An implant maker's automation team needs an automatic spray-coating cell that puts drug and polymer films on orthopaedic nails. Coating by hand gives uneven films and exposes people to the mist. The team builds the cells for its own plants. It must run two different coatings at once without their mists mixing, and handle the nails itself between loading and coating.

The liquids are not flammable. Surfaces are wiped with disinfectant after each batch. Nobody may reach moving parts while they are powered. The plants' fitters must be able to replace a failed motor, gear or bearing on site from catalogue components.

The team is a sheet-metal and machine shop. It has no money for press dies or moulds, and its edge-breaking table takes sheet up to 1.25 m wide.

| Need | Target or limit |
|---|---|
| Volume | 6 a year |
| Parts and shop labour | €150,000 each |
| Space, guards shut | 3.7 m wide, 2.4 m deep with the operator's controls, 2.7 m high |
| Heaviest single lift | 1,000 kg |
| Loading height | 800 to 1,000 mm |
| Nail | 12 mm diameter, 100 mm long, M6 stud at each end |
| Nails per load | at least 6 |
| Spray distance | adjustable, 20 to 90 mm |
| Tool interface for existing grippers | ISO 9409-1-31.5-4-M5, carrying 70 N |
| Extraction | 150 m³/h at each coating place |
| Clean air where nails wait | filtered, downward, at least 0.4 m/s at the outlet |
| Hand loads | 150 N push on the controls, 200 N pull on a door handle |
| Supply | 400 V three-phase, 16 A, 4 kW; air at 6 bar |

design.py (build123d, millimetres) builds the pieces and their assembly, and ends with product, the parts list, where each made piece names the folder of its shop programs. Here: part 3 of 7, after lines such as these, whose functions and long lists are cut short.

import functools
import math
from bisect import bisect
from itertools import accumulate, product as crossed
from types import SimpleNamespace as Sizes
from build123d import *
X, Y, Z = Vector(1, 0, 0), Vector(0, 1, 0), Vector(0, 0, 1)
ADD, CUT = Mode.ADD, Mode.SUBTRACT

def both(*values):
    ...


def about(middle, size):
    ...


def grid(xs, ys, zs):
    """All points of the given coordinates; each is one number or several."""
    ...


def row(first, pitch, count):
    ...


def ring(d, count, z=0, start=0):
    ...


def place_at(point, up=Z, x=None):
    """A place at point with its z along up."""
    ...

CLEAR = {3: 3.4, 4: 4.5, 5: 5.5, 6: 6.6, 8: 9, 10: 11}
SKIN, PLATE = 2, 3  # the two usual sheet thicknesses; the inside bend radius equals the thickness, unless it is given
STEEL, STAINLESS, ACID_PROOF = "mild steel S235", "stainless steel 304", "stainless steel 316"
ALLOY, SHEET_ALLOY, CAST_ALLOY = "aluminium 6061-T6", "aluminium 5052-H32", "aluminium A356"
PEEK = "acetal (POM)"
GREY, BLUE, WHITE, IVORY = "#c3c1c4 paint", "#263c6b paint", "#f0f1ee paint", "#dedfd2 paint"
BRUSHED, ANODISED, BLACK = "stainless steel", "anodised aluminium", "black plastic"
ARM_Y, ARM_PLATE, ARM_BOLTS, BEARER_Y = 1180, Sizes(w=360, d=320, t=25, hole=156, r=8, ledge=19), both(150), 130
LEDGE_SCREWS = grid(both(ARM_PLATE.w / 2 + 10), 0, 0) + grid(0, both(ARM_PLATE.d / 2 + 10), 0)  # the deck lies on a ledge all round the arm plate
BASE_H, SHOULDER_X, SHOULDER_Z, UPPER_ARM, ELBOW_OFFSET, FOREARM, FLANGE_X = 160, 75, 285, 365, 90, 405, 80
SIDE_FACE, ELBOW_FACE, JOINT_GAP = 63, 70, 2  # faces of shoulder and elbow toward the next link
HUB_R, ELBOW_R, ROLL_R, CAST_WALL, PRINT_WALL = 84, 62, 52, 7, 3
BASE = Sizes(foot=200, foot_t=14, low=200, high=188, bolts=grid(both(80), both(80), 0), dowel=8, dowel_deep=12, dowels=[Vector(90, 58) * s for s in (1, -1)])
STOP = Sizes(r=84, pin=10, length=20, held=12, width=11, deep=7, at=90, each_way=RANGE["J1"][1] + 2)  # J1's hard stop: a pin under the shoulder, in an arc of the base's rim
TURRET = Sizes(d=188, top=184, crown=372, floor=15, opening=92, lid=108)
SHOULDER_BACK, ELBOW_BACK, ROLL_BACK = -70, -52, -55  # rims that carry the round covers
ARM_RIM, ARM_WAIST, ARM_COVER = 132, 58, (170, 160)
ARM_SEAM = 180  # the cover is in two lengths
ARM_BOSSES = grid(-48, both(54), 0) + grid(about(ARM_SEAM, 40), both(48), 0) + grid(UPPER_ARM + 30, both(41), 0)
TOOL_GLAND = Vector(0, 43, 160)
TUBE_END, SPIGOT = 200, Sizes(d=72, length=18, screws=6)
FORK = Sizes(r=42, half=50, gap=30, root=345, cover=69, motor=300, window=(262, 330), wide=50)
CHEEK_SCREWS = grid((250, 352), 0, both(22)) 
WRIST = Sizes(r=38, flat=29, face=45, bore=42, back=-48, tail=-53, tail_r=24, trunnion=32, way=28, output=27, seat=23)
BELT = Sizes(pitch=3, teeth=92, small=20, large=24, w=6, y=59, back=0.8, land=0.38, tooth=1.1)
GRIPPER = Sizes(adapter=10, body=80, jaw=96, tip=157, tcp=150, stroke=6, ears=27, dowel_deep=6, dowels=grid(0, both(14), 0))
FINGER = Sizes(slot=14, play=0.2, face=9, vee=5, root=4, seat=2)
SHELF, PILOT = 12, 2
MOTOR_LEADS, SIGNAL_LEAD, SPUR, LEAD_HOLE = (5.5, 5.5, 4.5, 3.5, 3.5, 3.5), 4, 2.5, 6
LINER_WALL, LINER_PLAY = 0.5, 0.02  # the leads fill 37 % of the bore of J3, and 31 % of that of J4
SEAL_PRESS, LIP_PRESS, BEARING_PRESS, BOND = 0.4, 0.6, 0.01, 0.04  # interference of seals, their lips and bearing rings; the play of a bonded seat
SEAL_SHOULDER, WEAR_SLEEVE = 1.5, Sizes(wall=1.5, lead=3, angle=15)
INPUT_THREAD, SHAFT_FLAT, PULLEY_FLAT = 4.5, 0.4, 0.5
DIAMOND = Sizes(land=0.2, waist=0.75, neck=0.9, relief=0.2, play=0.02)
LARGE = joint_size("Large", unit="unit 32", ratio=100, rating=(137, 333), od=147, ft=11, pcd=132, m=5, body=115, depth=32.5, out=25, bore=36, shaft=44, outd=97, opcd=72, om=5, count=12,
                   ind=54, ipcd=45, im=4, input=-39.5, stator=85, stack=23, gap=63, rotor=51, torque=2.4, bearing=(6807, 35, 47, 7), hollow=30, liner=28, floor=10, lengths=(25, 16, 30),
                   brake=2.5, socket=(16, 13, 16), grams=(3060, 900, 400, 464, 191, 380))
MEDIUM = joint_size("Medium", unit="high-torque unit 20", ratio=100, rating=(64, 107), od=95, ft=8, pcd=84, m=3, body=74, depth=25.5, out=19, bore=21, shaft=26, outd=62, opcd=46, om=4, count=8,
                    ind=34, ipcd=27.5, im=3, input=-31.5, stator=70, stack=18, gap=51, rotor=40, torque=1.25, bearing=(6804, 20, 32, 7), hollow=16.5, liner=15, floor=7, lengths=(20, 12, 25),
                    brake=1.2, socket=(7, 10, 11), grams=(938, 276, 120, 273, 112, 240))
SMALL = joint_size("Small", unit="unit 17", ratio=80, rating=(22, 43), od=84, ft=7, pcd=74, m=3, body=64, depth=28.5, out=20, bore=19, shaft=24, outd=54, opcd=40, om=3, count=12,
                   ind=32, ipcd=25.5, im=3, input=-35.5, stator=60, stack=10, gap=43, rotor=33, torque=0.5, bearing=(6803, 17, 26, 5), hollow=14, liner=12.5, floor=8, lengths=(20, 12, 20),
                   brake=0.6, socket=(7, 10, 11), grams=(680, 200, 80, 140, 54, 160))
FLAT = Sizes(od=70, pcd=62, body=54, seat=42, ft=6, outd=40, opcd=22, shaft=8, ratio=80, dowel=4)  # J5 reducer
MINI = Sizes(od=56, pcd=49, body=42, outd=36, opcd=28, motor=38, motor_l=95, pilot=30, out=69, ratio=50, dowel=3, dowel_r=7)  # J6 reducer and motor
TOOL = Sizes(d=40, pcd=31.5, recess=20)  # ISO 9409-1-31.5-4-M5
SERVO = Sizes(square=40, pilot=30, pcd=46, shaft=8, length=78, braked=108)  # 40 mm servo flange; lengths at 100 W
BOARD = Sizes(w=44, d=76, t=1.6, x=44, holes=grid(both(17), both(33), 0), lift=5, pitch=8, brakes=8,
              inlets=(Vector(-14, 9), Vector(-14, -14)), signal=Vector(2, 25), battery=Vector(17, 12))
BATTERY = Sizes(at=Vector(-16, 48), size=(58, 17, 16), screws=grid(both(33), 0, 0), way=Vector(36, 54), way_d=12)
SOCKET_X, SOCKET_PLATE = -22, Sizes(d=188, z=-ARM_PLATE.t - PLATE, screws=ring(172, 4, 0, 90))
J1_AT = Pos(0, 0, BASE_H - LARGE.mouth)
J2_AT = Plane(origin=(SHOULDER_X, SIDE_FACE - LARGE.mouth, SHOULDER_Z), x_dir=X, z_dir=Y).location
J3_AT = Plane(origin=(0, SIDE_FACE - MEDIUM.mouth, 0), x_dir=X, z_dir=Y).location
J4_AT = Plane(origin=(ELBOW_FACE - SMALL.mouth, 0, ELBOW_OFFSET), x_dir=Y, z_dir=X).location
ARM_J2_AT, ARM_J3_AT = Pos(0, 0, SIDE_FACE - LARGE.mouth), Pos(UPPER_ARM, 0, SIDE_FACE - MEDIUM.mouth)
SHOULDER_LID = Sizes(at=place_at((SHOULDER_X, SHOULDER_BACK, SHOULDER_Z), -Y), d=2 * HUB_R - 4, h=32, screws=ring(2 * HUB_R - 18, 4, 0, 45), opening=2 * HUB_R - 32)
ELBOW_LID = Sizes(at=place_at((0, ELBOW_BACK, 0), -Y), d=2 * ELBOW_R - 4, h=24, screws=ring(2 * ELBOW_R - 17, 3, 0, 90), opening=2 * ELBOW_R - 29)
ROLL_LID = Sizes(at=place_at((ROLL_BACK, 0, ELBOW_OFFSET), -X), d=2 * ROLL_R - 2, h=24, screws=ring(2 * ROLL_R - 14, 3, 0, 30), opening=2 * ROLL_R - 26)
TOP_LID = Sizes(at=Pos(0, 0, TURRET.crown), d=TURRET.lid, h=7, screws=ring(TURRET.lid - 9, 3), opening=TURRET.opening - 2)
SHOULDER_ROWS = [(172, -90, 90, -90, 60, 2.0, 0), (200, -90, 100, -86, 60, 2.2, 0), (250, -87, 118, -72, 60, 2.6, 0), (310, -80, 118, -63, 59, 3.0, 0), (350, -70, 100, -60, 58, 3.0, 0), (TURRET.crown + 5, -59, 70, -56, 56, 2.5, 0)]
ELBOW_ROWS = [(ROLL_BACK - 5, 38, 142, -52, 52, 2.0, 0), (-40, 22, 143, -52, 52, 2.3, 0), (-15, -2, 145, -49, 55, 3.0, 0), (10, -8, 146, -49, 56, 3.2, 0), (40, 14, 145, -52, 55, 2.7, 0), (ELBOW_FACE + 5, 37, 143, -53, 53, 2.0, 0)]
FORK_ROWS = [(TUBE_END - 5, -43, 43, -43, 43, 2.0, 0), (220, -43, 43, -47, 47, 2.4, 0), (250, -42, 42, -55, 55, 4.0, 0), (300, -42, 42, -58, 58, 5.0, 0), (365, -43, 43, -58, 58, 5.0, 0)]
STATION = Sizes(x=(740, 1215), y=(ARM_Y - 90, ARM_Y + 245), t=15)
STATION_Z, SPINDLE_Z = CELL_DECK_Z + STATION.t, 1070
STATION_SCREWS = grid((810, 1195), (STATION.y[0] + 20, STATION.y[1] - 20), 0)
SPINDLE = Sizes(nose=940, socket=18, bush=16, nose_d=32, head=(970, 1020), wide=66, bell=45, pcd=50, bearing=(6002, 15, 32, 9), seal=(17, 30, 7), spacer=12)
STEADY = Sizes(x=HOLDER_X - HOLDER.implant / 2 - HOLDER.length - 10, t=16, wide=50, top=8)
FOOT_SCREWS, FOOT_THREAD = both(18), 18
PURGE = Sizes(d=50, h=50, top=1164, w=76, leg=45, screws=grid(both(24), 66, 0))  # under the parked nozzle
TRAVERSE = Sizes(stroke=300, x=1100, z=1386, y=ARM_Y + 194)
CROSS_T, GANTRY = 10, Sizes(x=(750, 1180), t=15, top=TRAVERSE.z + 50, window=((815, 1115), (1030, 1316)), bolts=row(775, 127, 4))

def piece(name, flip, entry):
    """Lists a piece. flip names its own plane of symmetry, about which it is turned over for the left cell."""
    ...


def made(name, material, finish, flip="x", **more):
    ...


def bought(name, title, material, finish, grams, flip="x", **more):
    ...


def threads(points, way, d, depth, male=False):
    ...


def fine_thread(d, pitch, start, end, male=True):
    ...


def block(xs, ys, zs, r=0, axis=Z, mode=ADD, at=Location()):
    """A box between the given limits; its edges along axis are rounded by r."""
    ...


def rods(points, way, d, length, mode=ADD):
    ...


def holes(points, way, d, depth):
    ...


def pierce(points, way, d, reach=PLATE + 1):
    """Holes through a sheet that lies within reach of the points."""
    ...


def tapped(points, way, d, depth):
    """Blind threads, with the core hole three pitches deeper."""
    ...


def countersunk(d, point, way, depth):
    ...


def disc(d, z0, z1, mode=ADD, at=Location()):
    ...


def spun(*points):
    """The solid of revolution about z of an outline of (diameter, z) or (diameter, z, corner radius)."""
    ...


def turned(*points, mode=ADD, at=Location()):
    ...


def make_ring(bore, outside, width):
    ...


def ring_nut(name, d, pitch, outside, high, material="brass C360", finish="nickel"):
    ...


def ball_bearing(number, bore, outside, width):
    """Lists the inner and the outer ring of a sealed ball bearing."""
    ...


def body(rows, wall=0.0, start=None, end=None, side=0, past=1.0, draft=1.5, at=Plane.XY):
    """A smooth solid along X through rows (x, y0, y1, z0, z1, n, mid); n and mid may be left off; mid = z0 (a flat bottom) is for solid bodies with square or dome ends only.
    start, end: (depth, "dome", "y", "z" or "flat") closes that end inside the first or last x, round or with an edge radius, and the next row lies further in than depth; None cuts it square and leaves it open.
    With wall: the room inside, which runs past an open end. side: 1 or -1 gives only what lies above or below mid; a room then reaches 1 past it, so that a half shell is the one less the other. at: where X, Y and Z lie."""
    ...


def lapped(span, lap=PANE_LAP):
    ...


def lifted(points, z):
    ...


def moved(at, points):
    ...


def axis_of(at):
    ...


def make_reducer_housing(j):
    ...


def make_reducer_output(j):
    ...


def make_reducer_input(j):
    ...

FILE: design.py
def make_stator(j):
    over, rim = 5, 4.4
    with BuildPart() as stator:
        turned((j.gap, j.stack_back), (j.gap + 2, j.stack_back), (j.gap + 2, j.stack_back - over, 2), (j.stator - rim, j.stack_back - over, 2), (j.stator - rim, j.stack_back), (j.stator - 0.05, j.stack_back), (j.stator - 0.05, j.stack_front),
               (j.stator - rim, j.stack_front), (j.stator - rim, j.stack_front + over, 2), (j.gap + 2, j.stack_front + over, 2), (j.gap + 2, j.stack_front), (j.gap, j.stack_front))
    return stator.part


def make_magnet_ring(j):
    with BuildPart() as rotor:
        disc(j.gap - 1.2, j.stack_back, j.stack_front)
        disc(j.rotor + 0.04, j.stack_back, j.stack_front, CUT)
    return rotor.part


def make_motor_housing(j):
    _, _, seat, width = j.bearing
    waist = [(j.sleeve, -j.depth - 4), (j.stator + 8, -j.depth - 6)] if j.stator + 8 < j.sleeve else []
    with BuildPart() as housing:
        turned((j.body + 1, 0), (j.od, 0), (j.od, j.flange), (j.sleeve, j.flange), *waist, (j.stator + 8, j.back + 1), (j.stator + 6, j.back), (seat - 4, j.back), (seat - 4, j.wall - width), (seat + BOND, j.wall - width), (seat + BOND, j.wall - 0.5), (seat + 1, j.wall),
               (j.stator - 3, j.wall), (j.stator - 3, j.stack_back), (j.stator, j.stack_back), (j.stator, -j.depth - 1), (j.stator + 1, -j.depth - 0.5), (j.body, -j.depth - 0.5), (j.body, -0.5))
        holes(j.flange_screws, -Z, CLEAR[j.m], -j.flange)
        holes(lifted(j.brake_screws, j.back), Z, 3, j.wall - j.back)
        tip = j.stack_back - 0.5  # the leads leave to the rear by a drilled hole, inside the diameter that passes the link's seat
        turned((0, j.back), (LEAD_HOLE, j.back), (LEAD_HOLE, tip - 0.3 * LEAD_HOLE), (0, tip), mode=CUT, at=Pos(j.lead.X, 0))
    return housing.part


def make_rotor_shaft(j):
    journal, shoulder = j.journal, j.bearing[1] + 1.6
    collar = max(j.ind + 5, j.rotor + 3)
    with BuildPart() as shaft:
        turned((j.hollow, j.input), (j.ind, j.input), (j.ind, j.input + 2.5), (j.ind + 1, j.input + 3), (collar, j.input + 3), (collar, j.stack_front), (j.rotor, j.stack_front), (j.rotor, j.rear + 0.5), (j.rotor - 1, j.rear),
               (shoulder, j.rear), (shoulder, j.wall), (journal, j.wall), (journal, j.end + 0.4), (journal - 0.8, j.end), (j.hollow, j.end))
        holes(lifted(j.input_screws, j.input), -Z, j.im + 0.3, j.input - j.rear)
        block((journal / 2 - SHAFT_FLAT, journal), both(journal), (j.end, j.back), mode=CUT)  # drives the brake disc
    return shaft.part


def make_brake(j):
    journal = j.bearing[1]
    with BuildPart() as brake:
        turned((journal + 7, j.back), (j.brake_d, j.back), (j.brake_d, j.brake_back), (journal + 4, j.brake_back), (journal + 4, j.back - 8.1), (j.brake_d - 14, j.back - 8.1), (j.brake_d - 14, j.back - 2.9), (journal + 7, j.back - 2.9))
        holes(lifted(j.brake_screws, j.back), -Z, CLEAR[3], 20)
    return brake.part


def make_brake_disc(j):  # the lining floats on the hub's splines; drawn as one
    """Its hub slides on over the shaft's flat, stops on the bearing and spaces the encoder's ring."""
    journal, front, rear = j.journal + BOND, j.wall - j.bearing[3], j.brake_back - 1
    with BuildPart() as rotor:
        turned((journal, front), (journal + 2.5, front), (journal + 2.5, j.back - 1), (journal + 6, j.back - 1), (journal + 6, j.back - 3), (j.brake_d - 15, j.back - 3), (j.brake_d - 15, j.back - 8),
               (journal + 2.5, j.back - 8), (journal + 2.5, rear), (journal, rear))
        block((journal / 2 - SHAFT_FLAT, journal / 2 + 1), both(4), (j.back - 8, j.back - 1))
    return rotor.part


def make_encoder_ring(j):
    with BuildPart() as band:
        disc(j.bearing[1] + 12, j.brake_back - 5, j.brake_back - 1)
        disc(j.journal + BOND, j.brake_back - 5, j.brake_back, CUT)
        holes([j.ring_screw - X], X, 3, 8)
    return band.part


READER_SOCKET = Rot(0, 0, -30)


def make_encoder_reader(j):
    with BuildPart() as reader:
        disc(j.brake_d, j.brake_back - 7, j.brake_back - 5.4)
        disc(j.bearing[1] + 2, j.brake_back - 7, j.brake_back, CUT)
        rods(lifted(j.brake_screws, j.brake_back), -Z, 6, 6)
        block((-j.brake_d / 2 + 1, -j.brake_d / 2 + 7), about(0, 10), (j.brake_back - 5.4, j.brake_back - 1), at=READER_SOCKET)  # keyed socket
        holes(lifted(j.brake_screws, j.brake_back), -Z, CLEAR[3], 7)
    return reader.part


def make_motor_plug(j):
    with BuildPart() as plug:
        _, high, wide = j.socket
        block((j.plug.X + 6 - high, j.plug.X + 6), about(0, wide), (j.end, j.back - 2))
        disc(j.brake_d, j.end, j.back, CUT)
    return plug.part


def make_liner(j):
    with BuildPart() as tube:
        disc(j.liner - LINER_PLAY, j.end - 2, j.out + j.floor)
        disc(j.liner - 2 * LINER_WALL, j.end - 2, j.out + j.floor, CUT)
    return tube.part


def make_lip_seal(j):
    with BuildPart() as seal:
        turned((j.land + 2, j.seal_z), (j.seal + SEAL_PRESS, j.seal_z), (j.seal + SEAL_PRESS, j.mouth - 1), (j.seal - 2, j.mouth + 1), (j.land - LIP_PRESS, j.mouth + 1), (j.land - LIP_PRESS, j.mouth), (j.land + 4, j.out + 1))
    return seal.part


def make_wear_sleeve(j):
    """It is bonded on the driven link's boss, against the face round it; its cone opens the seal's lip."""
    bore, tip, root = j.boss + BOND, j.out - PILOT, j.mouth + JOINT_GAP
    nose = j.land - 2 * WEAR_SLEEVE.lead * math.tan(math.radians(WEAR_SLEEVE.angle))
    with BuildPart() as sleeve:
        turned((bore, tip), (nose, tip), (j.land, tip + WEAR_SLEEVE.lead), (j.land, root), (bore + 0.8, root), (bore, root - 0.4))
    return sleeve.part


def make_dowel(size, length):
    d, half = size + 0.01, length / 2  # m6
    with BuildPart() as pin:
        turned((0, -half), (d - 0.8, -half), (d, 0.4 - half), (d, half - 0.4), (d - 0.8, half), (0, half))
    return pin.part


def dowel(name, size, length):
    piece(name, "x", {"bought": f"hardened dowel pin {size} m6 x {length}", "material": "bearing steel 100Cr6", "finish": "steel"})(functools.partial(make_dowel, size, length))


def make_diamond_pin(size, deep, high):
    """The shank, below z = 0, is pressed in. The head is relieved along x and bears on two lands: it clocks a piece that a pilot or a round pin centres."""
    shank, head, land = size + 0.01, size - DIAMOND.play, size * DIAMOND.land  # the shank is m6
    waist, tip, neck, relief = size * DIAMOND.waist / 2, math.sqrt(head ** 2 - land ** 2) / 2, size * DIAMOND.neck, size * DIAMOND.relief
    with BuildPart() as pin:
        turned((0, -deep), (shank - 0.8, -deep), (shank, 0.4 - deep), (shank, -relief), (neck, -relief), (neck, 0), (head, 0), (head, high - 0.5), (head - 1, high), (0, high))
        with BuildSketch():
            with PolarLocations(0, 2):
                Polygon((waist, 0), (land / 2, tip), (land / 2, size), (size, size), (size, -size), (land / 2, -size), (land / 2, -tip), align=None)
        extrude(amount=high, dir=Z, mode=CUT)
    return pin.part


def diamond_pin(name, size, deep, high):
    title = f"hardened diamond locating pin, shank {size} m6 x {deep}, head {size - DIAMOND.play:.2f} x {high}"
    piece(name, "x", {"bought": title, "material": "bearing steel 100Cr6", "finish": "steel"})(functools.partial(make_diamond_pin, size, deep, high))


def list_cartridge(j):
    reducer = f"strain wave reducer, hollow {j.unit}, {j.ratio} to 1, {j.rating[0]} N m, bore {j.bore}, crossed roller output with dowel hole"
    motor = f"frameless torque motor {j.stator} x {j.stack}, bore {j.rotor}, {j.torque} N m, 200 V winding"
    brake = f"hollow-shaft spring-applied brake {j.brake} N m, 24 V, bore {j.bearing[1]}"
    encoder = f"absolute magnetic ring encoder, bore {j.bearing[1]}, 20 bit, multiturn, 5 V"
    for entry, make in (
            (bought(f"{j.name} reducer housing", reducer, "alloy steel 42CrMo4", "grey steel", j.grams[0]), make_reducer_housing),
            (bought(f"{j.name} reducer output", reducer, "bearing steel 100Cr6", "bright steel", j.grams[1], threads=threads(lifted(j.output_screws, j.out), -Z, j.om, 1.5 * j.om)), make_reducer_output),
            (bought(f"{j.name} reducer input", reducer, "alloy steel 42CrMo4", "bright steel", j.grams[2], threads=threads(lifted(j.input_screws, j.input), Z, j.im, INPUT_THREAD)), make_reducer_input),
            (bought(f"{j.name} stator", motor, "copper", "copper", j.grams[3]), make_stator),
            (bought(f"{j.name} magnet ring", motor, STEEL, "nickel", j.grams[4]), make_magnet_ring),
            (bought(f"{j.name} brake", brake, STEEL, "zinc steel", j.grams[5]), make_brake),
            (bought(f"{j.name} brake disc", brake, STEEL, "blackened steel", j.grams[5] // 10), make_brake_disc),
            (bought(f"{j.name} encoder reader", encoder, "FR4", "green plastic", 12), make_encoder_reader),
            (bought(f"{j.name} encoder ring", encoder, STEEL, "blackened steel", 14, threads=threads([j.ring_screw], X, 3, 6)), make_encoder_ring),
            (bought(f"{j.name} motor plug", f"keyed plug and socket, 6-pole, 250 V {j.socket[0]} A, in self-adhesive saddle", "PA6 V0", BLACK, round(0.6 * j.socket[0]), "y"), make_motor_plug),
            (bought(f"{j.name} liner", f"ground stainless tube {j.liner} x {LINER_WALL}, cut to length, ends rounded", STAINLESS, BRUSHED, round(1.5 * j.liner)), make_liner),
            (bought(f"{j.name} lip seal", f"radial lip seal {j.land} x {j.seal} x 6, FKM", "rubber FKM", "black rubber", j.od // 6), make_lip_seal),
            (bought(f"{j.name} wear sleeve", f"wear sleeve for a {j.land} mm lip seal, hardened stainless, plunge ground, {WEAR_SLEEVE.angle} degree lead-in", "stainless steel 420", "bright steel", j.land // 4), make_wear_sleeve),
            (made(f"{j.name} motor housing", ALLOY, "aluminium"), make_motor_housing),
            (made(f"{j.name} rotor shaft", "steel C45", "steel"), make_rotor_shaft)):
        entry(functools.partial(make, j))
    diamond_pin(f"{j.name} dowel", j.om, 2 * j.om, 2 * j.om)
    ball_bearing(*j.bearing)


for size in (LARGE, MEDIUM, SMALL):
    list_cartridge(size)


def cartridge_seat(j, at):
    """The machined seat of a cartridge, with its twelve threads."""
    turned((0, j.flange - SHELF - 4), (j.sleeve + 0.06, j.flange - SHELF - 4), (j.sleeve + 0.06, j.flange - 0.5), (j.sleeve + 1.06, j.flange), (j.recess, j.flange), (j.recess, j.seal_z),
           (j.seal, j.seal_z), (j.seal, j.mouth - 0.5), (j.seal + 1, j.mouth), (0, j.mouth), mode=CUT, at=at)
    holes(moved(at, lifted(j.flange_screws, j.flange)), -axis_of(at), j.m, SHELF + 1)


TURRET_SCREWS = [p for k, p in enumerate(LARGE.output_screws) if k not in (1, 2, 3)]  # none under the seat of J2, where no driver reaches


def output_seat(j, at, floor=None):
    """The machined face that a driven link shows to a reducer: pilot, liner bore, dowel, and screws with their spot faces, or countersunk in a floor so thick."""
    way, through = axis_of(at), j.floor + 8
    disc(j.outd, j.out - PILOT, j.out, CUT, at)
    disc(j.liner, j.out, j.out + through, CUT, at)
    if floor:
        for p in moved(at, lifted(TURRET_SCREWS, j.out + floor)):
            countersunk(j.om, p, -way, floor)
    else:
        holes(moved(at, lifted(j.output_screws, j.out)), way, CLEAR[j.om], j.floor)
        holes(moved(at, lifted(j.output_screws, j.out + j.floor)), way, j.spot, 8)
    holes(moved(at, lifted([j.dowel], j.out)), way, j.om, through)


def boss_relief(j, outer, at):
    """Clears the metal round a driven link's boss, which ends in a chamfer."""
    tip, root = j.out - PILOT, j.mouth + JOINT_GAP
    turned((0, 0), (outer, 0), (outer, root), (j.boss, root), (j.boss, tip + 0.5), (j.boss - 1, tip), (0, tip), mode=CUT, at=at)


def lid_threads(lid):
    tapped(moved(lid.at, lid.screws), -axis_of(lid.at), 3, 9)


# ---------------------------------------------------------------- links

SIDEWAYS = Plane(origin=(0, 0, 0), x_dir=X, z_dir=Y)  # sections along x that part at y = 0; across counts downward
UPWARD = Plane(origin=(0, 0, 0), x_dir=Z, z_dir=Y)
STOCK = 4  # machining allowance of the castings


def downward(rows):
    return [(r[0], -r[2], -r[1], *r[3:]) for r in rows]


def drafted(low, high, axis):
    """Leans a casting's two end faces along axis by 1.2 degrees, each way from the parting at y = 0."""
    lean, across = 200 * math.tan(math.radians(1.2)), axis.cross(Y) * 500
    corners = [axis * a + Y * y - across for a, y in ((low, 0), (low + lean, 200), (high - lean, 200), (high, 0), (high - lean, -200), (low + lean, -200))]
    return Solid.extrude(Face(Wire.make_polygon(corners)), across * 2)


def barrel(r, back, front, at):
    """A drum along z of at, with 1.5 degrees of draft each way from z = 0."""
    turned((0, back), (2 * r + 0.052 * back, back), (2 * r, 0), (2 * r - 0.052 * front, front), (0, front), at=at)


@functools.cache
def base_blank():
    with BuildPart() as outside:
        with BuildSketch(Plane.XY.offset(-STOCK)):
            RectangleRounded(BASE.foot + 6, BASE.foot + 6, 22)
        extrude(amount=STOCK + BASE.foot_t + 3, taper=2)
        turned((0, 0), (BASE.low, 0), (BASE.high, BASE_H + STOCK), (0, BASE_H + STOCK))
    shelf = BASE_H - LARGE.mouth + LARGE.flange
    room = spun((0, -30), (BASE.low - 2 * CAST_WALL - 2, -30), (BASE.low - 2 * CAST_WALL - 2, 0), (BASE.high - 2 * CAST_WALL + 2, shelf - SHELF, 8), (LARGE.sleeve - 2 * STOCK, shelf - SHELF), (LARGE.sleeve - 2 * STOCK, shelf + STOCK),
                (LARGE.recess - 2 * STOCK, shelf + STOCK), (LARGE.recess - 2 * STOCK, BASE_H + 30), (0, BASE_H + 30))
    return outside.part, room


@made("Arm base", CAST_ALLOY, IVORY)
def make_arm_base():
    outside, room = base_blank()
    with BuildPart() as base:
        add(outside)
        add(room, mode=CUT)
        disc(400, -10, 0, CUT)
        disc(400, BASE_H, BASE_H + 10, CUT)
        cartridge_seat(LARGE, J1_AT)
        holes(lifted(BASE.bolts, BASE.foot_t), Z, 20, 6)
        holes(BASE.bolts, Z, CLEAR[10], BASE.foot_t)
        holes(BASE.dowels, Z, BASE.dowel, BASE.foot_t + 4)
        with BuildSketch(Plane.XZ.rotated((0, 0, STOP.at - STOP.each_way))):
            with Locations((STOP.r, BASE_H)):
                Rectangle(STOP.width, 2 * STOP.deep)
        revolve(axis=Axis.Z, revolution_arc=2 * STOP.each_way, mode=CUT)
        holes([Vector(STOP.r, 0, BASE_H).rotate(Axis.Z, a) for a in about(STOP.at, 2 * STOP.each_way)], -Z, STOP.width, STOP.deep)
    return base.part


def cored_seat(j, at, back, inside, opening):
    """The core of a drum, along z of at: from its print at the rim, through the room, to its print in the cartridge's seat."""
    return spun((0, back - 30), (opening, back - 30), (opening, back + 12), (inside, back + 12, 5), (inside, j.flange - SHELF, 5), (j.sleeve - 2 * STOCK, j.flange - SHELF), (j.sleeve - 2 * STOCK, j.flange + STOCK),
                (j.recess - 2 * STOCK, j.flange + STOCK), (j.recess - 2 * STOCK, j.mouth + 30), (0, j.mouth + 30)).moved(at)


@functools.cache
def shoulder_blank():
    under, drum = BASE_H + JOINT_GAP, place_at((SHOULDER_X, 0, SHOULDER_Z), Y)
    with BuildPart() as outside:
        add(body(SHOULDER_ROWS, at=UPWARD) & drafted(0, TURRET.crown + STOCK, Z))
        add(spun((0, 0), (TURRET.d, 0), (TURRET.d, TURRET.top, 10), (0, TURRET.top + 8)) & drafted(under - STOCK, 500, Z))
        add(spun((0, 0), (LARGE.land + 2 * STOCK, 0), (LARGE.land + 2 * STOCK, under), (0, under)) & drafted(under - 7 - STOCK, 500, Z))
        barrel(HUB_R + 1, SHOULDER_BACK - STOCK, SIDE_FACE + STOCK, drum)
    with BuildPart() as room:
        add(body(SHOULDER_ROWS, CAST_WALL, at=UPWARD, past=0))
        block(both(200), both(200), (TURRET.crown - 12, 500), mode=CUT)
        disc(2 * HUB_R - 2, LARGE.flange - SHELF, 100, CUT, J2_AT)
        disc(2 * HUB_R + 20, -12, 40, CUT, SHOULDER_LID.at)
        add(cored_seat(LARGE, J2_AT, SHOULDER_BACK - SIDE_FACE + LARGE.mouth, 2 * (HUB_R - CAST_WALL), SHOULDER_LID.opening))
        disc(TOP_LID.opening, TURRET.crown - 20, TURRET.crown + 30)
    return outside.part, room.part


STOP_PIN = Vector(STOP.r, 0, BASE_H + JOINT_GAP).rotate(Axis.Z, STOP.at)


@made("Shoulder", CAST_ALLOY, IVORY)
def make_shoulder():
    outside, room = shoulder_blank()
    with BuildPart() as link:
        add(outside)
        add(room, mode=CUT)
        boss_relief(LARGE, 400, J1_AT)
        block(both(200), both(200), (TURRET.crown, 500), mode=CUT)
        disc(2 * HUB_R + 8, LARGE.mouth, 60, CUT, J2_AT)
        disc(2 * HUB_R + 8, 0, 20, CUT, SHOULDER_LID.at)
        output_seat(LARGE, J1_AT, TURRET.floor)
        holes([STOP_PIN], Z, STOP.pin, STOP.held)
        cartridge_seat(LARGE, J2_AT)
        lid_threads(SHOULDER_LID)
        lid_threads(TOP_LID)
    return link.part


def arm_outline(inset, z, lean=0):
    """The upper arm's outline: a circle at each joint and two waist arcs. lean raises the shoulder end."""
    r1, r2, waist = HUB_R - inset, ELBOW_R - inset, 1100 + inset
    a, b = r1 + waist, r2 + waist
    along = (a * a - b * b + UPPER_ARM ** 2) / (2 * UPPER_ARM)
    centre, elbow = Vector(along, math.sqrt(a * a - along * along)), X * UPPER_ARM
    p, q, mid = centre * (r1 / a), elbow + (centre - elbow) * (r2 / b), centre - Y * waist
    flip = lambda v: Vector(v.X, -v.Y)
    arcs = [(flip(p), -X * r1, p), (p, mid, q), (q, elbow + X * r2, flip(q)), (flip(q), flip(mid), flip(p))]
    return Wire([Edge.make_three_point_arc(*arc) for arc in arcs]).moved(Pos(UPPER_ARM, 0, z) * Rot(0, math.degrees(lean / UPPER_ARM), 0) * Pos(-UPPER_ARM, 0, 0))


def rounding(z, r, inset, way, steps=5):
    """Outlines round an edge of radius r that ends at z."""
    angles = [math.radians(80) * k / (steps - 1) for k in range(steps)]
    return [(inset + r * (1 - math.cos(a)), z - way * r * (1 - math.sin(a) / math.sin(angles[-1]))) for a in angles]

@functools.cache
def upper_arm_blank():
    floor, top = SIDE_FACE + JOINT_GAP, ARM_RIM + STOCK
    with BuildPart() as outside:
        extrude(Face(arm_outline(0, top)), amount=top - floor, dir=-Z, taper=1.5)
        fillet(faces().sort_by(Axis.Z)[0].edges(), 7)
        for j, at in ((LARGE, ARM_J2_AT), (MEDIUM, ARM_J3_AT)):
            turned((0, j.out - PILOT - STOCK), (j.land + 2 * STOCK, j.out - PILOT - STOCK), (j.land + 2 * STOCK + 1, j.mouth + JOINT_GAP + 1), (0, j.mouth + JOINT_GAP + 1), at=at)
    with BuildPart() as room:
        extrude(Face(arm_outline(CAST_WALL, top)), amount=top - floor - CAST_WALL - 1, dir=-Z, taper=1.5)
        fillet(faces().sort_by(Axis.Z)[0].edges(), 5)
        for p in ARM_BOSSES:
            turned((0, floor), (19, floor), (15, top), (0, top), mode=CUT, at=Pos(p))
        for x in (110, 255):  # ribs, low enough for the cables
            add(Solid.extrude(Face(Wire.make_polygon([(x - 4, -80, floor), (x + 4, -80, floor), (x + 3, -80, floor + 30), (x - 3, -80, floor + 30)])), Y * 160), mode=CUT)
    return outside.part, room.part


@made("Upper arm", CAST_ALLOY, IVORY)
def make_upper_arm():
    outside, room = upper_arm_blank()
    with BuildPart() as link:
        add(outside)
        add(room, mode=CUT)
        block((-100, 500), both(100), (ARM_RIM, 200), mode=CUT)
        for j, at in ((LARGE, ARM_J2_AT), (MEDIUM, ARM_J3_AT)):
            boss_relief(j, j.od + 8, at)
            output_seat(j, at)
        tapped(lifted(ARM_BOSSES, ARM_RIM), -Z, 4, 10)
    return link.part


def make_arm_cover(ends):
    def shell(wall):
        crown = rounding(ARM_COVER[1] - wall, 20 - wall, wall + 0.5, 1)
        lean = ARM_COVER[0] - ARM_COVER[1]
        return Solid.make_loft([arm_outline(wall, ARM_RIM - wall)] + [arm_outline(inset, z, lean * (z - ARM_RIM) / (ARM_COVER[1] - ARM_RIM)) for inset, z in crown])
    with BuildPart() as cover:
        add(shell(0))
        with BuildPart(mode=CUT):
            add(shell(PRINT_WALL))
            holes(lifted(ARM_BOSSES, ARM_RIM), Z, 13, 50)
        holes(lifted(ARM_BOSSES, ARM_RIM), Z, CLEAR[4], 10)
        holes(lifted(ARM_BOSSES, ARM_RIM + 8), Z, 8, 50)
        block(ends, both(100), (ARM_RIM, 200), mode=Mode.INTERSECT)
    return cover.part


@made("Lower arm cover", "PA12", IVORY)
def make_lower_arm_cover():
    return make_arm_cover((-100, ARM_SEAM - 0.2))


@made("Upper arm cover", "PA12", IVORY)
def make_upper_arm_cover():
    return make_arm_cover((ARM_SEAM + 0.2, 500))


@functools.cache
def elbow_blank():
    rows = downward(ELBOW_ROWS)
    with BuildPart() as outside:
        add(body(rows, at=SIDEWAYS) & drafted(ROLL_BACK - STOCK, ELBOW_FACE + STOCK, X))
        barrel(ELBOW_R + 1, ELBOW_BACK - STOCK, SIDE_FACE + STOCK, place_at((0, 0, 0), Y))
    with BuildPart() as room:
        add(body(rows, CAST_WALL - 1, at=SIDEWAYS, past=0))
        block((-100, ROLL_BACK + 12), both(100), both(200), mode=CUT)
        block((ELBOW_FACE - SMALL.mouth + SMALL.flange - SHELF, 100), both(100), both(200), mode=CUT)
        disc(2 * ELBOW_R - 8, MEDIUM.flange - SHELF, 100, CUT, J3_AT)
        disc(2 * ELBOW_R - 4, -12, 20, CUT, ELBOW_LID.at)
        add(cored_seat(MEDIUM, J3_AT, ELBOW_BACK - SIDE_FACE + MEDIUM.mouth, 2 * (ELBOW_R - CAST_WALL + 1), ELBOW_LID.opening))
        turned((0, -130), (ROLL_LID.opening, -130), (ROLL_LID.opening, -60), (SMALL.sleeve - 2 * STOCK, -50), (SMALL.sleeve - 2 * STOCK, SMALL.flange + STOCK), (SMALL.recess - 2 * STOCK, SMALL.flange + STOCK), (SMALL.recess - 2 * STOCK, SMALL.mouth + 30), (0, SMALL.mouth + 30), at=J4_AT)
    return outside.part, room.part


@made("Elbow", CAST_ALLOY, IVORY)
def make_elbow():
    outside, room = elbow_blank()
    with BuildPart() as link:
        add(outside)
        add(room, mode=CUT)
        block((ELBOW_FACE, 100), both(100), both(200), mode=CUT)
        disc(2 * ROLL_R + 8, 0, 20, CUT, ROLL_LID.at)
        disc(2 * ELBOW_R + 8, MEDIUM.mouth, 60, CUT, J3_AT)
        disc(2 * ELBOW_R + 8, 0, 20, CUT, ELBOW_LID.at)
        cartridge_seat(MEDIUM, J3_AT)
        cartridge_seat(SMALL, J4_AT)
        lid_threads(ELBOW_LID)
        lid_threads(ROLL_LID)
    return link.part


def make_lid(lid):
    """A domed cover on z = 0, with sunk screws."""
    def dome(wall):
        r, h = lid.d / 2 - wall, lid.h - wall
        with BuildSketch(Plane.XZ, mode=Mode.PRIVATE) as half:
            Ellipse(r, h)
            Rectangle(r, h, align=Align.MIN, mode=Mode.INTERSECT)
        return Solid.revolve(half.sketch.face(), 360, Axis.Z)
    with BuildPart() as cover:
        add(dome(0))
        with BuildPart(mode=CUT):
            add(dome(PRINT_WALL))
            holes(lid.screws, Z, 11, lid.h)
        holes(lid.screws, Z, CLEAR[3], lid.h)
        holes(lifted(lid.screws, 2), Z, 6.5, lid.h)
    return cover.part


LIDS = {"Shoulder cover": SHOULDER_LID, "Shoulder cap": TOP_LID, "Elbow cover": ELBOW_LID, "Roll cover": ROLL_LID}
for lid_name, lid_sizes in LIDS.items():
    made(lid_name, "PA12", IVORY)(functools.partial(make_lid, lid_sizes))


def spigot_screws(d):
    """Round the forearm's tube, which lies along z."""
    return ring(d, SPIGOT.screws, TUBE_END - SPIGOT.length / 2)


@made("Forearm tube", ALLOY, IVORY)
def make_forearm_tube():
    j, z = SMALL, ELBOW_FACE - SMALL.mouth
    start, waist = ELBOW_FACE + JOINT_GAP, 2 * FORK_ROWS[0][2]
    with BuildPart() as tube:
        turned((j.liner, z + j.out), (j.outd, z + j.out), (j.outd, z + j.out - PILOT), (j.boss - 1, z + j.out - PILOT), (j.boss, z + j.out - PILOT + 0.5), (j.boss, start), (2 * ROLL_R - 4, start), (2 * ROLL_R - 2, start + 1),
               (2 * ROLL_R - 2, start + 14, 40), (waist, start + 60, 150), (waist, TUBE_END - 0.5), (waist - 1, TUBE_END), (SPIGOT.d + 1, TUBE_END), (SPIGOT.d, TUBE_END - 0.5), (SPIGOT.d, z + j.out + j.floor), (j.liner, z + j.out + j.floor))
        holes(lifted(j.output_screws, z + j.out), Z, CLEAR[j.om], j.floor)
        holes(lifted([j.dowel], z + j.out), Z, j.om, j.floor)
        for p in spigot_screws(waist):
            countersunk(5, p, Vector(-p.X, -p.Y).normalized(), 9)
        holes([TOOL_GLAND], -Y, 12, 9)
    return tube.part


@bought("Tool gland", "conduit gland M12 x 1.5 for 12 mm sleeve", "PA6", BLACK, 5, threads=fine_thread(12, 1.5, (0, 0, -6), (0, 0, 0)))
def make_tool_gland():
    with BuildPart() as gland:
        turned((8, -6), (12, -6), (12, 0), (19, 0), (19, 5), (17, 5), (17, 18, 2), (12.2, 18), (12.2, 4), (8, 4))
    return gland.part


J5_AT = place_at((FOREARM, 0, 0), Y)
MOTOR_PLATE_SCREWS = grid(about(FORK.motor, 36), 0, both(30))


@functools.cache
def fork_blank():
    side = FORK.half + STOCK
    with BuildPart() as outside:
        add(body(downward(FORK_ROWS) + [(FOREARM + FORK.r + 1, *FORK_ROWS[-1][1:])], end=(FORK.r + 1, "z"), at=SIDEWAYS))
        block((0, 500), both(side), both(100), mode=Mode.INTERSECT)
        add(drafted(TUBE_END - STOCK, 500, X), mode=Mode.INTERSECT)
        add(Solid.make_cylinder(SPIGOT.d / 2 + STOCK, TUBE_END, Plane.YZ) & drafted(TUBE_END - SPIGOT.length - STOCK, 500, X))
    with BuildPart() as room:
        disc(SPIGOT.d - 16, TUBE_END - 50, FORK.window[0] + 12, at=place_at((0, 0, 0), X))
        block(FORK.window, both(side + 25), about(0, FORK.wide), 8, Y)
        block((FORK.root + STOCK, 480), both(FORK.gap - STOCK), both(70), 8, Z)
    return outside.part, room.part


@made("Fork", CAST_ALLOY, IVORY)
def make_fork():
    outside, room = fork_blank()
    along = place_at((0, 0, 0), X)
    with BuildPart() as link:
        add(outside)
        add(room, mode=CUT)
        block((0, 500), both(FORK.half), both(100), mode=Mode.INTERSECT)
        turned((0, 100), (100, 100), (100, TUBE_END), (SPIGOT.d - 0.05, TUBE_END), (SPIGOT.d - 0.05, TUBE_END - SPIGOT.length), (0, TUBE_END - SPIGOT.length), mode=CUT, at=along)
        block((FORK.root, 480), both(FORK.gap), both(70), 11, Z, CUT)
        disc(FLAT.body, FORK.gap, FORK.half, CUT, J5_AT)
        disc(FLAT.od + 1, FLAT.seat, FORK.half, CUT, J5_AT)
        disc(LARGE.bearing[2] - 4, -FORK.gap, -FORK.half, CUT, J5_AT)
        disc(LARGE.bearing[2] + BOND, -FORK.gap - 3, -FORK.half, CUT, J5_AT)
        holes(moved(J5_AT, ring(FLAT.pcd, 6, FLAT.seat)), -Y, 3, FLAT.seat - FORK.gap)
        tapped([p + Y * FORK.half for p in MOTOR_PLATE_SCREWS], -Y, 4, 9)
        for s in (1, -1):
            tapped([p + Y * s * FORK.half for p in CHEEK_SCREWS], -Y * s, 3, 8)
        for p in moved(along, spigot_screws(SPIGOT.d)):
            holes([p], Vector(0, -p.Y, -p.Z).normalized(), 5, 9)
    return link.part


@made("Cheek cover", "PA12", IVORY)
def make_cheek_cover():
    """Lies on z = 0; the same cover closes both sides of the fork."""
    high = FORK.cover - FORK.half

    def shell(wall):
        def outline(inset, z):
            with BuildSketch(Plane.XY.offset(z), mode=Mode.PRIVATE) as plan:
                with Locations(((FOREARM + 279) / 2, 0)):
                    SlotOverall(FOREARM - 199 - 2 * inset, 2 * (FORK.r - 3 - inset))
            return plan.sketch.face().outer_wire()
        return Solid.make_loft([outline(wall, -wall)] + [outline(*step) for step in rounding(high - wall, 10 - wall, wall + 0.3, 1)])
    screws = [Vector(p.X, p.Z) for p in CHEEK_SCREWS]
    with BuildPart() as cover:
        add(shell(0))
        with BuildPart(mode=CUT):
            add(shell(2))
            holes(screws, Z, 9.5, high)
        holes(screws, Z, CLEAR[3], high)
        holes(lifted(screws, 4), Z, 6.5, high)
    return cover.part


WRIST_DOWEL = ring(FLAT.opcd, 1, WRIST.output, 30)[0]


@made("Wrist housing", ALLOY, IVORY)
def make_wrist_housing():
    """Along z toward the flange; J5 runs along y."""
    side = place_at((0, 0, 0), Y)
    with BuildPart() as housing:
        turned((0, WRIST.tail), (2 * WRIST.r, WRIST.tail, WRIST.tail_r), (2 * WRIST.r, 24, 30), (MINI.od + 2, WRIST.face), (WRIST.bore + 1, WRIST.face), (WRIST.bore, WRIST.face - 0.5), (WRIST.bore, WRIST.back), (0, WRIST.back))
        block(both(50), both(WRIST.flat), (WRIST.tail, WRIST.face), mode=Mode.INTERSECT)
        disc(FLAT.outd, WRIST.output, WRIST.flat, CUT, side)
        disc(WRIST.trunnion, -WRIST.flat, 0, CUT, side)
        disc(FLAT.opcd + 8, 0, WRIST.seat, CUT, side)
        holes(moved(side, ring(FLAT.opcd, 6, WRIST.seat)), Y, CLEAR[3], 4)
        holes(moved(side, [WRIST_DOWEL]), -Y, FLAT.dowel, WRIST.output - WRIST.seat)
        tapped(ring(MINI.pcd, 6, WRIST.face), -Z, 3, 9)
    return housing.part


@made("Trunnion", STAINLESS, BRUSHED)
def make_trunnion():
    """Its bore passes the screws of the reducer's output, and then takes the liner."""
    journal, outer = LARGE.journal, FORK.gap + 3 + LARGE.bearing[3]
    with BuildPart() as sleeve:
        turned((WRIST.way, 22), (WRIST.trunnion - 1, 22), (WRIST.trunnion + 0.07, 23), (WRIST.trunnion + 0.07, WRIST.flat), (journal - 1, WRIST.flat), (journal, WRIST.flat + 0.5), (journal, outer), (journal + 3.5, outer), (journal + 3.5, outer + 2), (WRIST.way + 2, outer + 2), (WRIST.way, outer + 1))
    return sleeve.part


@bought("Trunnion liner", f"nylon liner tube {WRIST.way} x 1, cut to length", "PA6", "white plastic", 2)
def make_trunnion_liner():
    with BuildPart() as tube:
        disc(WRIST.way - BOND, 22, FORK.gap + 13)
        disc(WRIST.way - 2, 22, FORK.gap + 13, CUT)
    return tube.part


FLAT_NAME = "strain wave reducer, flat unit 17, 80 to 1, 16 N m, crossed roller output with dowel hole, sealed, input shaft 8 with flat"


@bought("Wrist reducer housing", FLAT_NAME, "alloy steel 42CrMo4", "grey steel", 260)
def make_wrist_reducer_housing():
    top = FLAT.seat + FLAT.ft
    with BuildPart() as case:
        turned((FLAT.outd + 0.2, FORK.gap + 1), (FLAT.body - 0.02, FORK.gap + 1), (FLAT.body - 0.02, FLAT.seat), (FLAT.od, FLAT.seat), (FLAT.od, top), (30, top), (30, top + 2), (FLAT.shaft + 0.06, top + 2), (FLAT.shaft + 0.06, top - 1), (30.2, top - 1), (30.2, 38.1), (FLAT.outd + 0.2, 38.1))
        holes(ring(FLAT.pcd, 6, FLAT.seat), Z, CLEAR[3], FLAT.ft)
    return case.part


@bought("Wrist reducer output", FLAT_NAME, "bearing steel 100Cr6", "bright steel", 110, threads=threads(ring(FLAT.opcd, 6, WRIST.output), Z, 3, 6))
def make_wrist_reducer_output():
    with BuildPart() as output:
        disc(FLAT.outd - 0.02, WRIST.output, 38)
        holes(ring(FLAT.opcd, 6, WRIST.output), Z, 3, 6)
        holes([WRIST_DOWEL], Z, FLAT.dowel, 6)
    return output.part


def pulley_flat(z):
    """For the set screw of a pulley at z."""
    block((FLAT.shaft / 2 - PULLEY_FLAT, FLAT.shaft), both(FLAT.shaft), about(z, 10), mode=CUT)


@bought("Wrist reducer input", FLAT_NAME, "alloy steel 42CrMo4", "bright steel", 50)
def make_wrist_reducer_input():
    with BuildPart() as shaft:
        disc(30, 38.2, FLAT.seat + FLAT.ft - 1.1)
        disc(FLAT.shaft, 40, BELT.y + 5)
        pulley_flat(BELT.y)
    return shaft.part


def servo_case(length):
    """A 40 mm servo behind its flange on z = 0, hollow for its rotor."""
    block(about(0, SERVO.square), about(0, SERVO.square), (-length, 0), 5)
    disc(SERVO.pilot - 0.02, 0, 2.5)
    disc(SERVO.shaft + 0.06, -length + 8, 3, CUT)
    disc(22.2, -50.1, -9.9, CUT)


def servo_rotor(out):
    disc(SERVO.shaft, -58, out)
    disc(22, -50, -10)


SERVO_EARS = ring(SERVO.pcd, 2, 0, 45)
PITCH_SERVO = "AC servo motor 40 mm, 100 W, 0.32 N m, 6000 rpm, with 24 V brake and absolute encoder"


@bought("Wrist servo", PITCH_SERVO, ALLOY, "#202124 paint", 5 * SERVO.braked, threads=threads(SERVO_EARS, -Z, 4, 8))
def make_wrist_servo():
    with BuildPart() as motor:
        servo_case(SERVO.braked)
        block((-SERVO.square / 2 - 7, 1 - SERVO.square / 2), about(0, 26), (-72, -56), 2, X)  # keyed sockets for motor and encoder
        holes(SERVO_EARS, -Z, 4, 8)
    return motor.part


@bought("Wrist servo rotor", PITCH_SERVO, "steel C45", "steel", 90)
def make_wrist_servo_rotor():
    with BuildPart() as rotor:
        servo_rotor(BELT.y + 5 - FORK.half)
        pulley_flat(BELT.y - FORK.half)
    return rotor.part


@made("Motor plate", STAINLESS, BRUSHED)
def make_motor_plate():
    with BuildPart() as plate:
        block(about(0, 52), about(0, 69), (0, SKIN), 4)
        disc(SERVO.pilot + 0.2, 0, SKIN, CUT)
        pierce(SERVO_EARS, Z, CLEAR[4])
        with BuildSketch():  # slots to tension the belt
            with Locations(*[Vector(p.X - FORK.motor, p.Z) for p in MOTOR_PLATE_SCREWS]):
                SlotOverall(7.5, CLEAR[4])
        extrude(amount=SKIN, mode=CUT)
    return plate.part


def pitch_radius(teeth):
    return teeth * BELT.pitch / (2 * math.pi)


def make_pulley(teeth):
    tip = pitch_radius(teeth) - BELT.land
    with BuildPart() as pulley:
        with BuildSketch():
            Circle(tip)
            with PolarLocations(tip - 0.3, teeth):
                Circle(0.95, mode=CUT)
        extrude(amount=BELT.w / 2 + 0.5, both=True)
        for s in (-1, 1):
            disc(2 * tip + 5, s * (BELT.w / 2 + 0.5), s * (BELT.w / 2 + 1.3))
        disc(FLAT.shaft + 6, -6, -BELT.w / 2)
        disc(FLAT.shaft + 0.02, -7, 7, CUT)
        holes(grid(0, 0, 0), X, 3, 20)
    return pulley.part


for pulley_name, count in (("Motor pulley", BELT.small), ("Reducer pulley", BELT.large)):
    bought(pulley_name, f"timing pulley HTD 3M, {count} teeth, 6 mm belt, bore 8, set screw", ALLOY, "aluminium", count * 0.3, threads=threads([X * FLAT.shaft / 2], X, 3, 4.5))(functools.partial(make_pulley, count))


@bought("Wrist belt", f"timing belt HTD 3M, 6 wide, endless, {BELT.teeth} teeth", "rubber", "black rubber", 4, flexible=True)
def make_wrist_belt():  # teeth left off
    span, r1, r2 = FOREARM - FORK.motor, pitch_radius(BELT.small), pitch_radius(BELT.large)
    lean = math.asin((r2 - r1) / span)

    def loop(out):
        p, q = (Vector(x - (r + out) * math.sin(lean), (r + out) * math.cos(lean)) for x, r in ((0, r1), (span, r2)))
        p2, q2 = Vector(p.X, -p.Y), Vector(q.X, -q.Y)
        return Wire([Edge.make_line(p, q), Edge.make_three_point_arc(q, (span + r2 + out, 0), q2), Edge.make_line(q2, p2), Edge.make_three_point_arc(p2, (-r1 - out, 0), p)])
    with BuildPart() as belt:
        extrude(Face(loop(BELT.back), [loop(-BELT.land)]), amount=BELT.w / 2, both=True)
    return belt.part


ROLL_SERVO = f"AC servo motor 38 mm round, {MINI.motor_l} long, pilot {MINI.pilot} h6, 50 W, 0.16 N m, 6000 rpm, with 24 V brake and absolute encoder"
MINI_NAME = f"strain wave reducer, unit 11, 50 to 1, 3.5 N m, motor seat {MINI.pilot} H6, crossed roller output with dowel hole, sealed"
MINI_Z = WRIST.face + 3
MINI_BACK, MINI_CAM = MINI_Z - MINI.motor_l, MINI_Z + PILOT + 0.5  # the motor's back, and the foot of the wave generator
FLANGE_SCREWS, FLANGE_DOWEL = ring(MINI.opcd, 4)[1:], Vector(MINI.dowel_r, 0, MINI.out)


@bought("Flange servo", ROLL_SERVO, ALLOY, "#202124 paint", 430)
def make_flange_servo():
    with BuildPart() as motor:
        turned((0, MINI_BACK), (MINI.motor, MINI_BACK), (MINI.motor, WRIST.face - 3), (WRIST.bore - 0.03, WRIST.face - 3), (WRIST.bore - 0.03, WRIST.face), (MINI.od, WRIST.face), (MINI.od, MINI_Z),
               (MINI.pilot - 0.02, MINI_Z), (MINI.pilot - 0.02, MINI_Z + PILOT - 0.3), (MINI.pilot - 0.6, MINI_Z + PILOT), (6.06, MINI_Z + PILOT), (6.06, 36.1), (20.2, 36.1), (20.2, 3.9), (0, 3.9))
        holes(ring(MINI.pcd, 6, WRIST.face), Z, CLEAR[3], 3)
        block(about(0, 14), (-MINI.motor, 5 - MINI.motor / 2), about(0, 9), mode=CUT)  # keyed sockets, reached through the trunnion
    return motor.part


@bought("Flange servo rotor", ROLL_SERVO, "steel C45", "steel", 60)
def make_flange_servo_rotor():
    with BuildPart() as rotor:
        disc(20, 4, 36)
        disc(6, 4, MINI_Z + 9)
        block((2.5, 3), both(3), (MINI_CAM, MINI_Z + 9), mode=CUT)
    return rotor.part


@bought("Flange reducer housing", MINI_NAME, "alloy steel 42CrMo4", "grey steel", 110)
def make_flange_reducer_housing():
    with BuildPart() as case:
        turned((24.2, MINI_CAM), (MINI.pilot, MINI_CAM), (MINI.pilot, MINI_Z + 0.3), (MINI.pilot + 0.6, MINI_Z), (MINI.od, MINI_Z), (MINI.od, MINI_Z + 5), (MINI.body, MINI_Z + 5), (MINI.body, MINI.out - 3), (MINI.outd + 0.2, MINI.out - 3), (MINI.outd + 0.2, MINI_Z + 10.1), (24.2, MINI_Z + 10.1))
        holes(ring(MINI.pcd, 6, MINI_Z), Z, CLEAR[3], 5)
    return case.part


@bought("Flange reducer output", MINI_NAME, "bearing steel 100Cr6", "bright steel", 70, threads=threads(lifted(FLANGE_SCREWS, MINI.out), -Z, 3, 7))
def make_flange_reducer_output():
    with BuildPart() as output:
        disc(MINI.outd - 0.02, MINI_Z + 10.2, MINI.out)
        holes(lifted(FLANGE_SCREWS, MINI.out), -Z, 3, 7)
        holes([FLANGE_DOWEL], -Z, MINI.dowel, 5)
    return output.part


@bought("Flange wave generator", MINI_NAME, "alloy steel 42CrMo4", "bright steel", 20)
def make_flange_wave_generator():
    with BuildPart() as cam:
        disc(24, MINI_CAM, MINI_Z + 10)
        disc(6 + BOND, MINI_Z, MINI_Z + 10, CUT)
        block((2.5 + BOND / 2, 4), both(3), (MINI_CAM, MINI_Z + 10))
    return cam.part


@made("Tool flange", STAINLESS, BRUSHED)
def make_tool_flange():  # ISO 9409-1-31.5-4-M5
    with BuildPart() as flange:
        turned((0, MINI.out), (MINI.outd, MINI.out), (MINI.outd, MINI.out - PILOT), (TOOL.d, MINI.out - PILOT), (TOOL.d, FLANGE_X - 0.5), (TOOL.d - 1, FLANGE_X), (TOOL.recess + 1, FLANGE_X), (TOOL.recess, FLANGE_X - 0.5), (TOOL.recess, FLANGE_X - 5), (0, FLANGE_X - 5))
        holes(ring(TOOL.pcd, 4, FLANGE_X, 45), -Z, 5, FLANGE_X - MINI.out + PILOT)
        holes(ring(TOOL.pcd, 1, FLANGE_X), -Z, 5, 6)
        holes(lifted(FLANGE_SCREWS, FLANGE_X), -Z, CLEAR[3], FLANGE_X - MINI.out)
        holes(lifted(FLANGE_SCREWS, FLANGE_X), -Z, 6, 4)
        holes([FLANGE_DOWEL], Z, MINI.dowel, FLANGE_X - MINI.out)
    return flange.part


@made("Gripper adapter", ALLOY, "#2f4a7c anodised aluminium")
def make_gripper_adapter():
    with BuildPart() as adapter:
        turned((0, -4), (TOOL.recess - 1, -4), (TOOL.recess - 0.03, -3.5), (TOOL.recess - 0.03, 0), (66, 0), (67, 0.5), (67, GRIPPER.adapter - 0.5), (66, GRIPPER.adapter), (0, GRIPPER.adapter))
        holes(ring(TOOL.pcd, 4, 0, 45), Z, CLEAR[5], GRIPPER.adapter)
        holes(ring(TOOL.pcd, 4, 4, 45), Z, 9.5, GRIPPER.adapter)
        holes(grid(0, both(GRIPPER.ears), 0), Z, 4, GRIPPER.adapter)
        holes(ring(TOOL.pcd, 1), Z, 5, GRIPPER.adapter)
        holes(lifted(GRIPPER.dowels, GRIPPER.adapter), -Z, MINI.dowel, GRIPPER.dowel_deep)  # blind, so the pins stay in the gripper
    return adapter.part


diamond_pin("Tool dowel", 5, 5, 8)
dowel("Flange dowel", MINI.dowel, 10)
diamond_pin("Flange diamond pin", MINI.dowel, 5, 5)
diamond_pin("Wrist dowel", FLAT.dowel, 6, 4)
dowel("Base dowel", BASE.dowel, 2 * BASE.dowel_deep)
diamond_pin("Base diamond pin", BASE.dowel, BASE.dowel_deep, BASE.dowel_deep)
dowel("Stop pin", STOP.pin, STOP.length)


GRIPPER_NAME = "parallel gripper with servo motor and driver, 24 V 0.5 A, self-locking lead screw, 2 x 6 mm stroke, 60 N"
JAW_X = (22, 32)
FINGER_SCREWS = grid(JAW_X[0], 0, (GRIPPER.body + 5, GRIPPER.jaw - 4))


@bought("Gripper body", GRIPPER_NAME, ALLOY, "#8d949c anodised aluminium", 330)
def make_gripper_body():
    with BuildPart() as case:
        block(about(0, 50), about(0, 38), (GRIPPER.adapter, GRIPPER.body - 14), 4)
        block(about(0, 72), about(0, 30), (GRIPPER.body - 14, GRIPPER.body), 2, Y)
        block(about(0, 20), both(GRIPPER.ears + 5), (GRIPPER.adapter, GRIPPER.adapter + 5), 4)
        for s in (-1, 1):  # T-slots of the jaws
            block((s * (JAW_X[0] - 10 - GRIPPER.stroke), s * (JAW_X[1] + 0.05)), about(0, 22.1), (GRIPPER.body - 9.05, GRIPPER.body - 3.95), mode=CUT)
            block((s * (JAW_X[0] - 10 - GRIPPER.stroke), s * (JAW_X[1] + 0.05)), about(0, 18.1), (GRIPPER.body - 4, GRIPPER.body), mode=CUT)
        pierce(grid(0, both(GRIPPER.ears), GRIPPER.adapter), Z, CLEAR[4], 6)
        holes(lifted(GRIPPER.dowels, GRIPPER.adapter), Z, MINI.dowel, 5)
    return case.part


@bought("Gripper jaw", GRIPPER_NAME, "stainless steel 420", BRUSHED, 35)
def make_gripper_jaw():
    with BuildPart() as jaw:
        block((JAW_X[0] - 10, JAW_X[1]), about(0, 22), (GRIPPER.body - 9, GRIPPER.body - 4))
        block(JAW_X, about(0, 18), (GRIPPER.body - 4, GRIPPER.jaw))
        block((JAW_X[0], JAW_X[0] + FINGER.seat), about(0, FINGER.slot), (GRIPPER.body, GRIPPER.jaw), mode=CUT)  # locates the finger
        holes(FINGER_SCREWS, X, CLEAR[3], JAW_X[1] - JAW_X[0])
    return jaw.part


@made("Finger", PEEK, "#3a3d42 plastic")
def make_finger():
    """Its vee takes a holder by the waist, between the two flanges."""
    face, back, foot, z = FINGER.face, JAW_X[0] + FINGER.seat, GRIPPER.body + 1, GRIPPER.tcp
    with BuildPart() as finger:
        with BuildSketch(Plane.XZ):
            Polygon((face, foot), (back, foot), (back, GRIPPER.tip - 4), (back - 4, GRIPPER.tip), (face, GRIPPER.tip), (face, z + FINGER.vee), (face + FINGER.vee, z), (face, z - FINGER.vee), align=None)
            fillet(vertices().sort_by_distance((face + FINGER.vee, z, 0))[0], FINGER.root)
        extrude(amount=(FINGER.slot - FINGER.play) / 2, both=True)
        holes([p + X * FINGER.seat for p in FINGER_SCREWS], -X, 3, back - face)
    return finger.part


@made("Arm plate", STEEL, "#77797a paint")
def make_arm_plate():
    with BuildPart() as plate:
        for out, top in ((0, 0), (ARM_PLATE.ledge, -PLATE)):
            block(about(0, ARM_PLATE.d + 2 * out), about(0, ARM_PLATE.w + 2 * out), (-ARM_PLATE.t, top), ARM_PLATE.r + out)
        tapped([Vector(p.Y, p.X, -PLATE) for p in LEDGE_SCREWS], -Z, 5, 10)
        disc(ARM_PLATE.hole, -ARM_PLATE.t, 0, CUT)
        holes(grid(both(BEARER_Y), ARM_BOLTS, 0) + BASE.bolts, -Z, 10, ARM_PLATE.t)
        holes(BASE.dowels, -Z, BASE.dowel, BASE.dowel_deep)  # blind: the pins stand on their floors
        tapped(lifted(SOCKET_PLATE.screws, -ARM_PLATE.t), Z, 5, 9)
    return plate.part


@made("Socket plate", STAINLESS, BRUSHED)
def make_socket_plate():
    """It goes on last, from below, and lets down 250 on the leads' service loop. The battery lies under it, and is changed with the plate in place."""
    with BuildPart() as plate:
        disc(SOCKET_PLATE.d, 0, PLATE)
        pierce(SOCKET_PLATE.screws, Z, CLEAR[5])
        pierce(grid(SOCKET_X, 0, 0), Z, 32.5)
        pierce([BATTERY.way], Z, BATTERY.way_d)
        pierce([p + X * BOARD.x for p in BOARD.holes] + [p + BATTERY.at for p in BATTERY.screws], Z, 3)
    return plate.part


ring_nut("Panel nut", 32, 1.5, 38, 5)


@bought("Arm socket", "hybrid panel socket M32 with keyed plug, 6 x 3 power contacts of 250 V 16 A, earth and 36 signal contacts", "zinc", "nickel", 210, threads=fine_thread(32, 1.5, (0, 0, 0), (0, 0, 9)))
def make_arm_socket():
    with BuildPart() as socket:
        turned((0, -70), (22, -70), (34, -58), (34, -12), (40, -12), (40, 0), (32, 0), (32, 9), (0, 9))
    return socket.part


@bought("Encoder battery", "encoder backup battery, lithium 3.6 V 2.6 Ah, in holder with keyed lead", "PA6", BLACK, 28)
def make_encoder_battery():
    length, width, high = BATTERY.size
    with BuildPart() as holder:
        block(about(0, length), about(0, width), (0, high), 4, X)
        block(lapped([p.X for p in BATTERY.screws], 4), about(0, 8), (0, SKIN))
        pierce(BATTERY.screws, Z, CLEAR[3])
    return holder.part


@bought("Board spacer", "spacer sleeve 6 x 3.2 x 5", "brass C360", "nickel", 1)
def make_board_spacer():
    return make_ring(3.2, 6, BOARD.lift)


@made("Junction board", "FR4", "green")
def make_junction_board():
    with BuildPart() as board:
        block(about(0, BOARD.w), about(0, BOARD.d), (0, BOARD.t))
        holes(BOARD.holes, Z, 3.2, BOARD.t)
    return board.part


# ---------------------------------------------------------------- coating station

def station_feet():
    """The screws that hold headstock, steady and gantry from below."""
    ys = [ARM_Y + y for y in FOOT_SCREWS]
    return grid((sum(SPINDLE.head) / 2, STEADY.x + STEADY.t / 2), ys, 0) + grid(GANTRY.bolts, TRAVERSE.y + GANTRY.t / 2, 0)


def station_plate():
    block(STATION.x, STATION.y, (0, STATION.t), 10)
    holes(STATION_SCREWS, Z, CLEAR[5], STATION.t)
    holes([p + Vector(TRAVERSE.x, ARM_Y) for p in PURGE.screws], Z, 5, STATION.t)
    for p in station_feet():
        countersunk(6, p, Z, STATION.t)


@made("Right station plate", ALLOY, ANODISED)
def make_right_station_plate():
    with BuildPart() as plate:
        station_plate()
    return plate.part


@made("Left station plate", ALLOY, ANODISED)
def make_left_station_plate():
    return mirror(make_right_station_plate(), Plane.YZ)


@made("Headstock", ALLOY, ANODISED)
def make_headstock():
    """The spindle runs along z, with its nose below z = 0; the foot lies toward -y."""
    length, foot, seat = SPINDLE.head[1] - SPINDLE.head[0], STATION_Z - SPINDLE_Z, SPINDLE.bearing[2] - BEARING_PRESS
    with BuildPart() as stock:
        block(about(0, SPINDLE.wide), (foot, SPINDLE.wide / 2), (0, length))
        fillet(edges().filter_by(Axis.Z).group_by(Axis.Y)[-1], 16)
        turned((0, 0), (22, 0), (22, 4), (SPINDLE.seal[1], 4), (SPINDLE.seal[1], BEARING_Z[0]), (seat, BEARING_Z[0]), (seat, length - 0.5), (seat + 1, length), (0, length), mode=CUT)
        tapped(ring(SPINDLE.pcd, 4, length), -Z, 4, 12)
        tapped(grid(FOOT_SCREWS, foot, length / 2), Y, 6, FOOT_THREAD)
    return stock.part


BEARING_Z = row(5 + SPINDLE.seal[2], SPINDLE.bearing[3] + SPINDLE.spacer, 2)
CLIP_Z, NOSE_Z = BEARING_Z[1] + SPINDLE.bearing[3], SPINDLE.nose - SPINDLE.head[0]
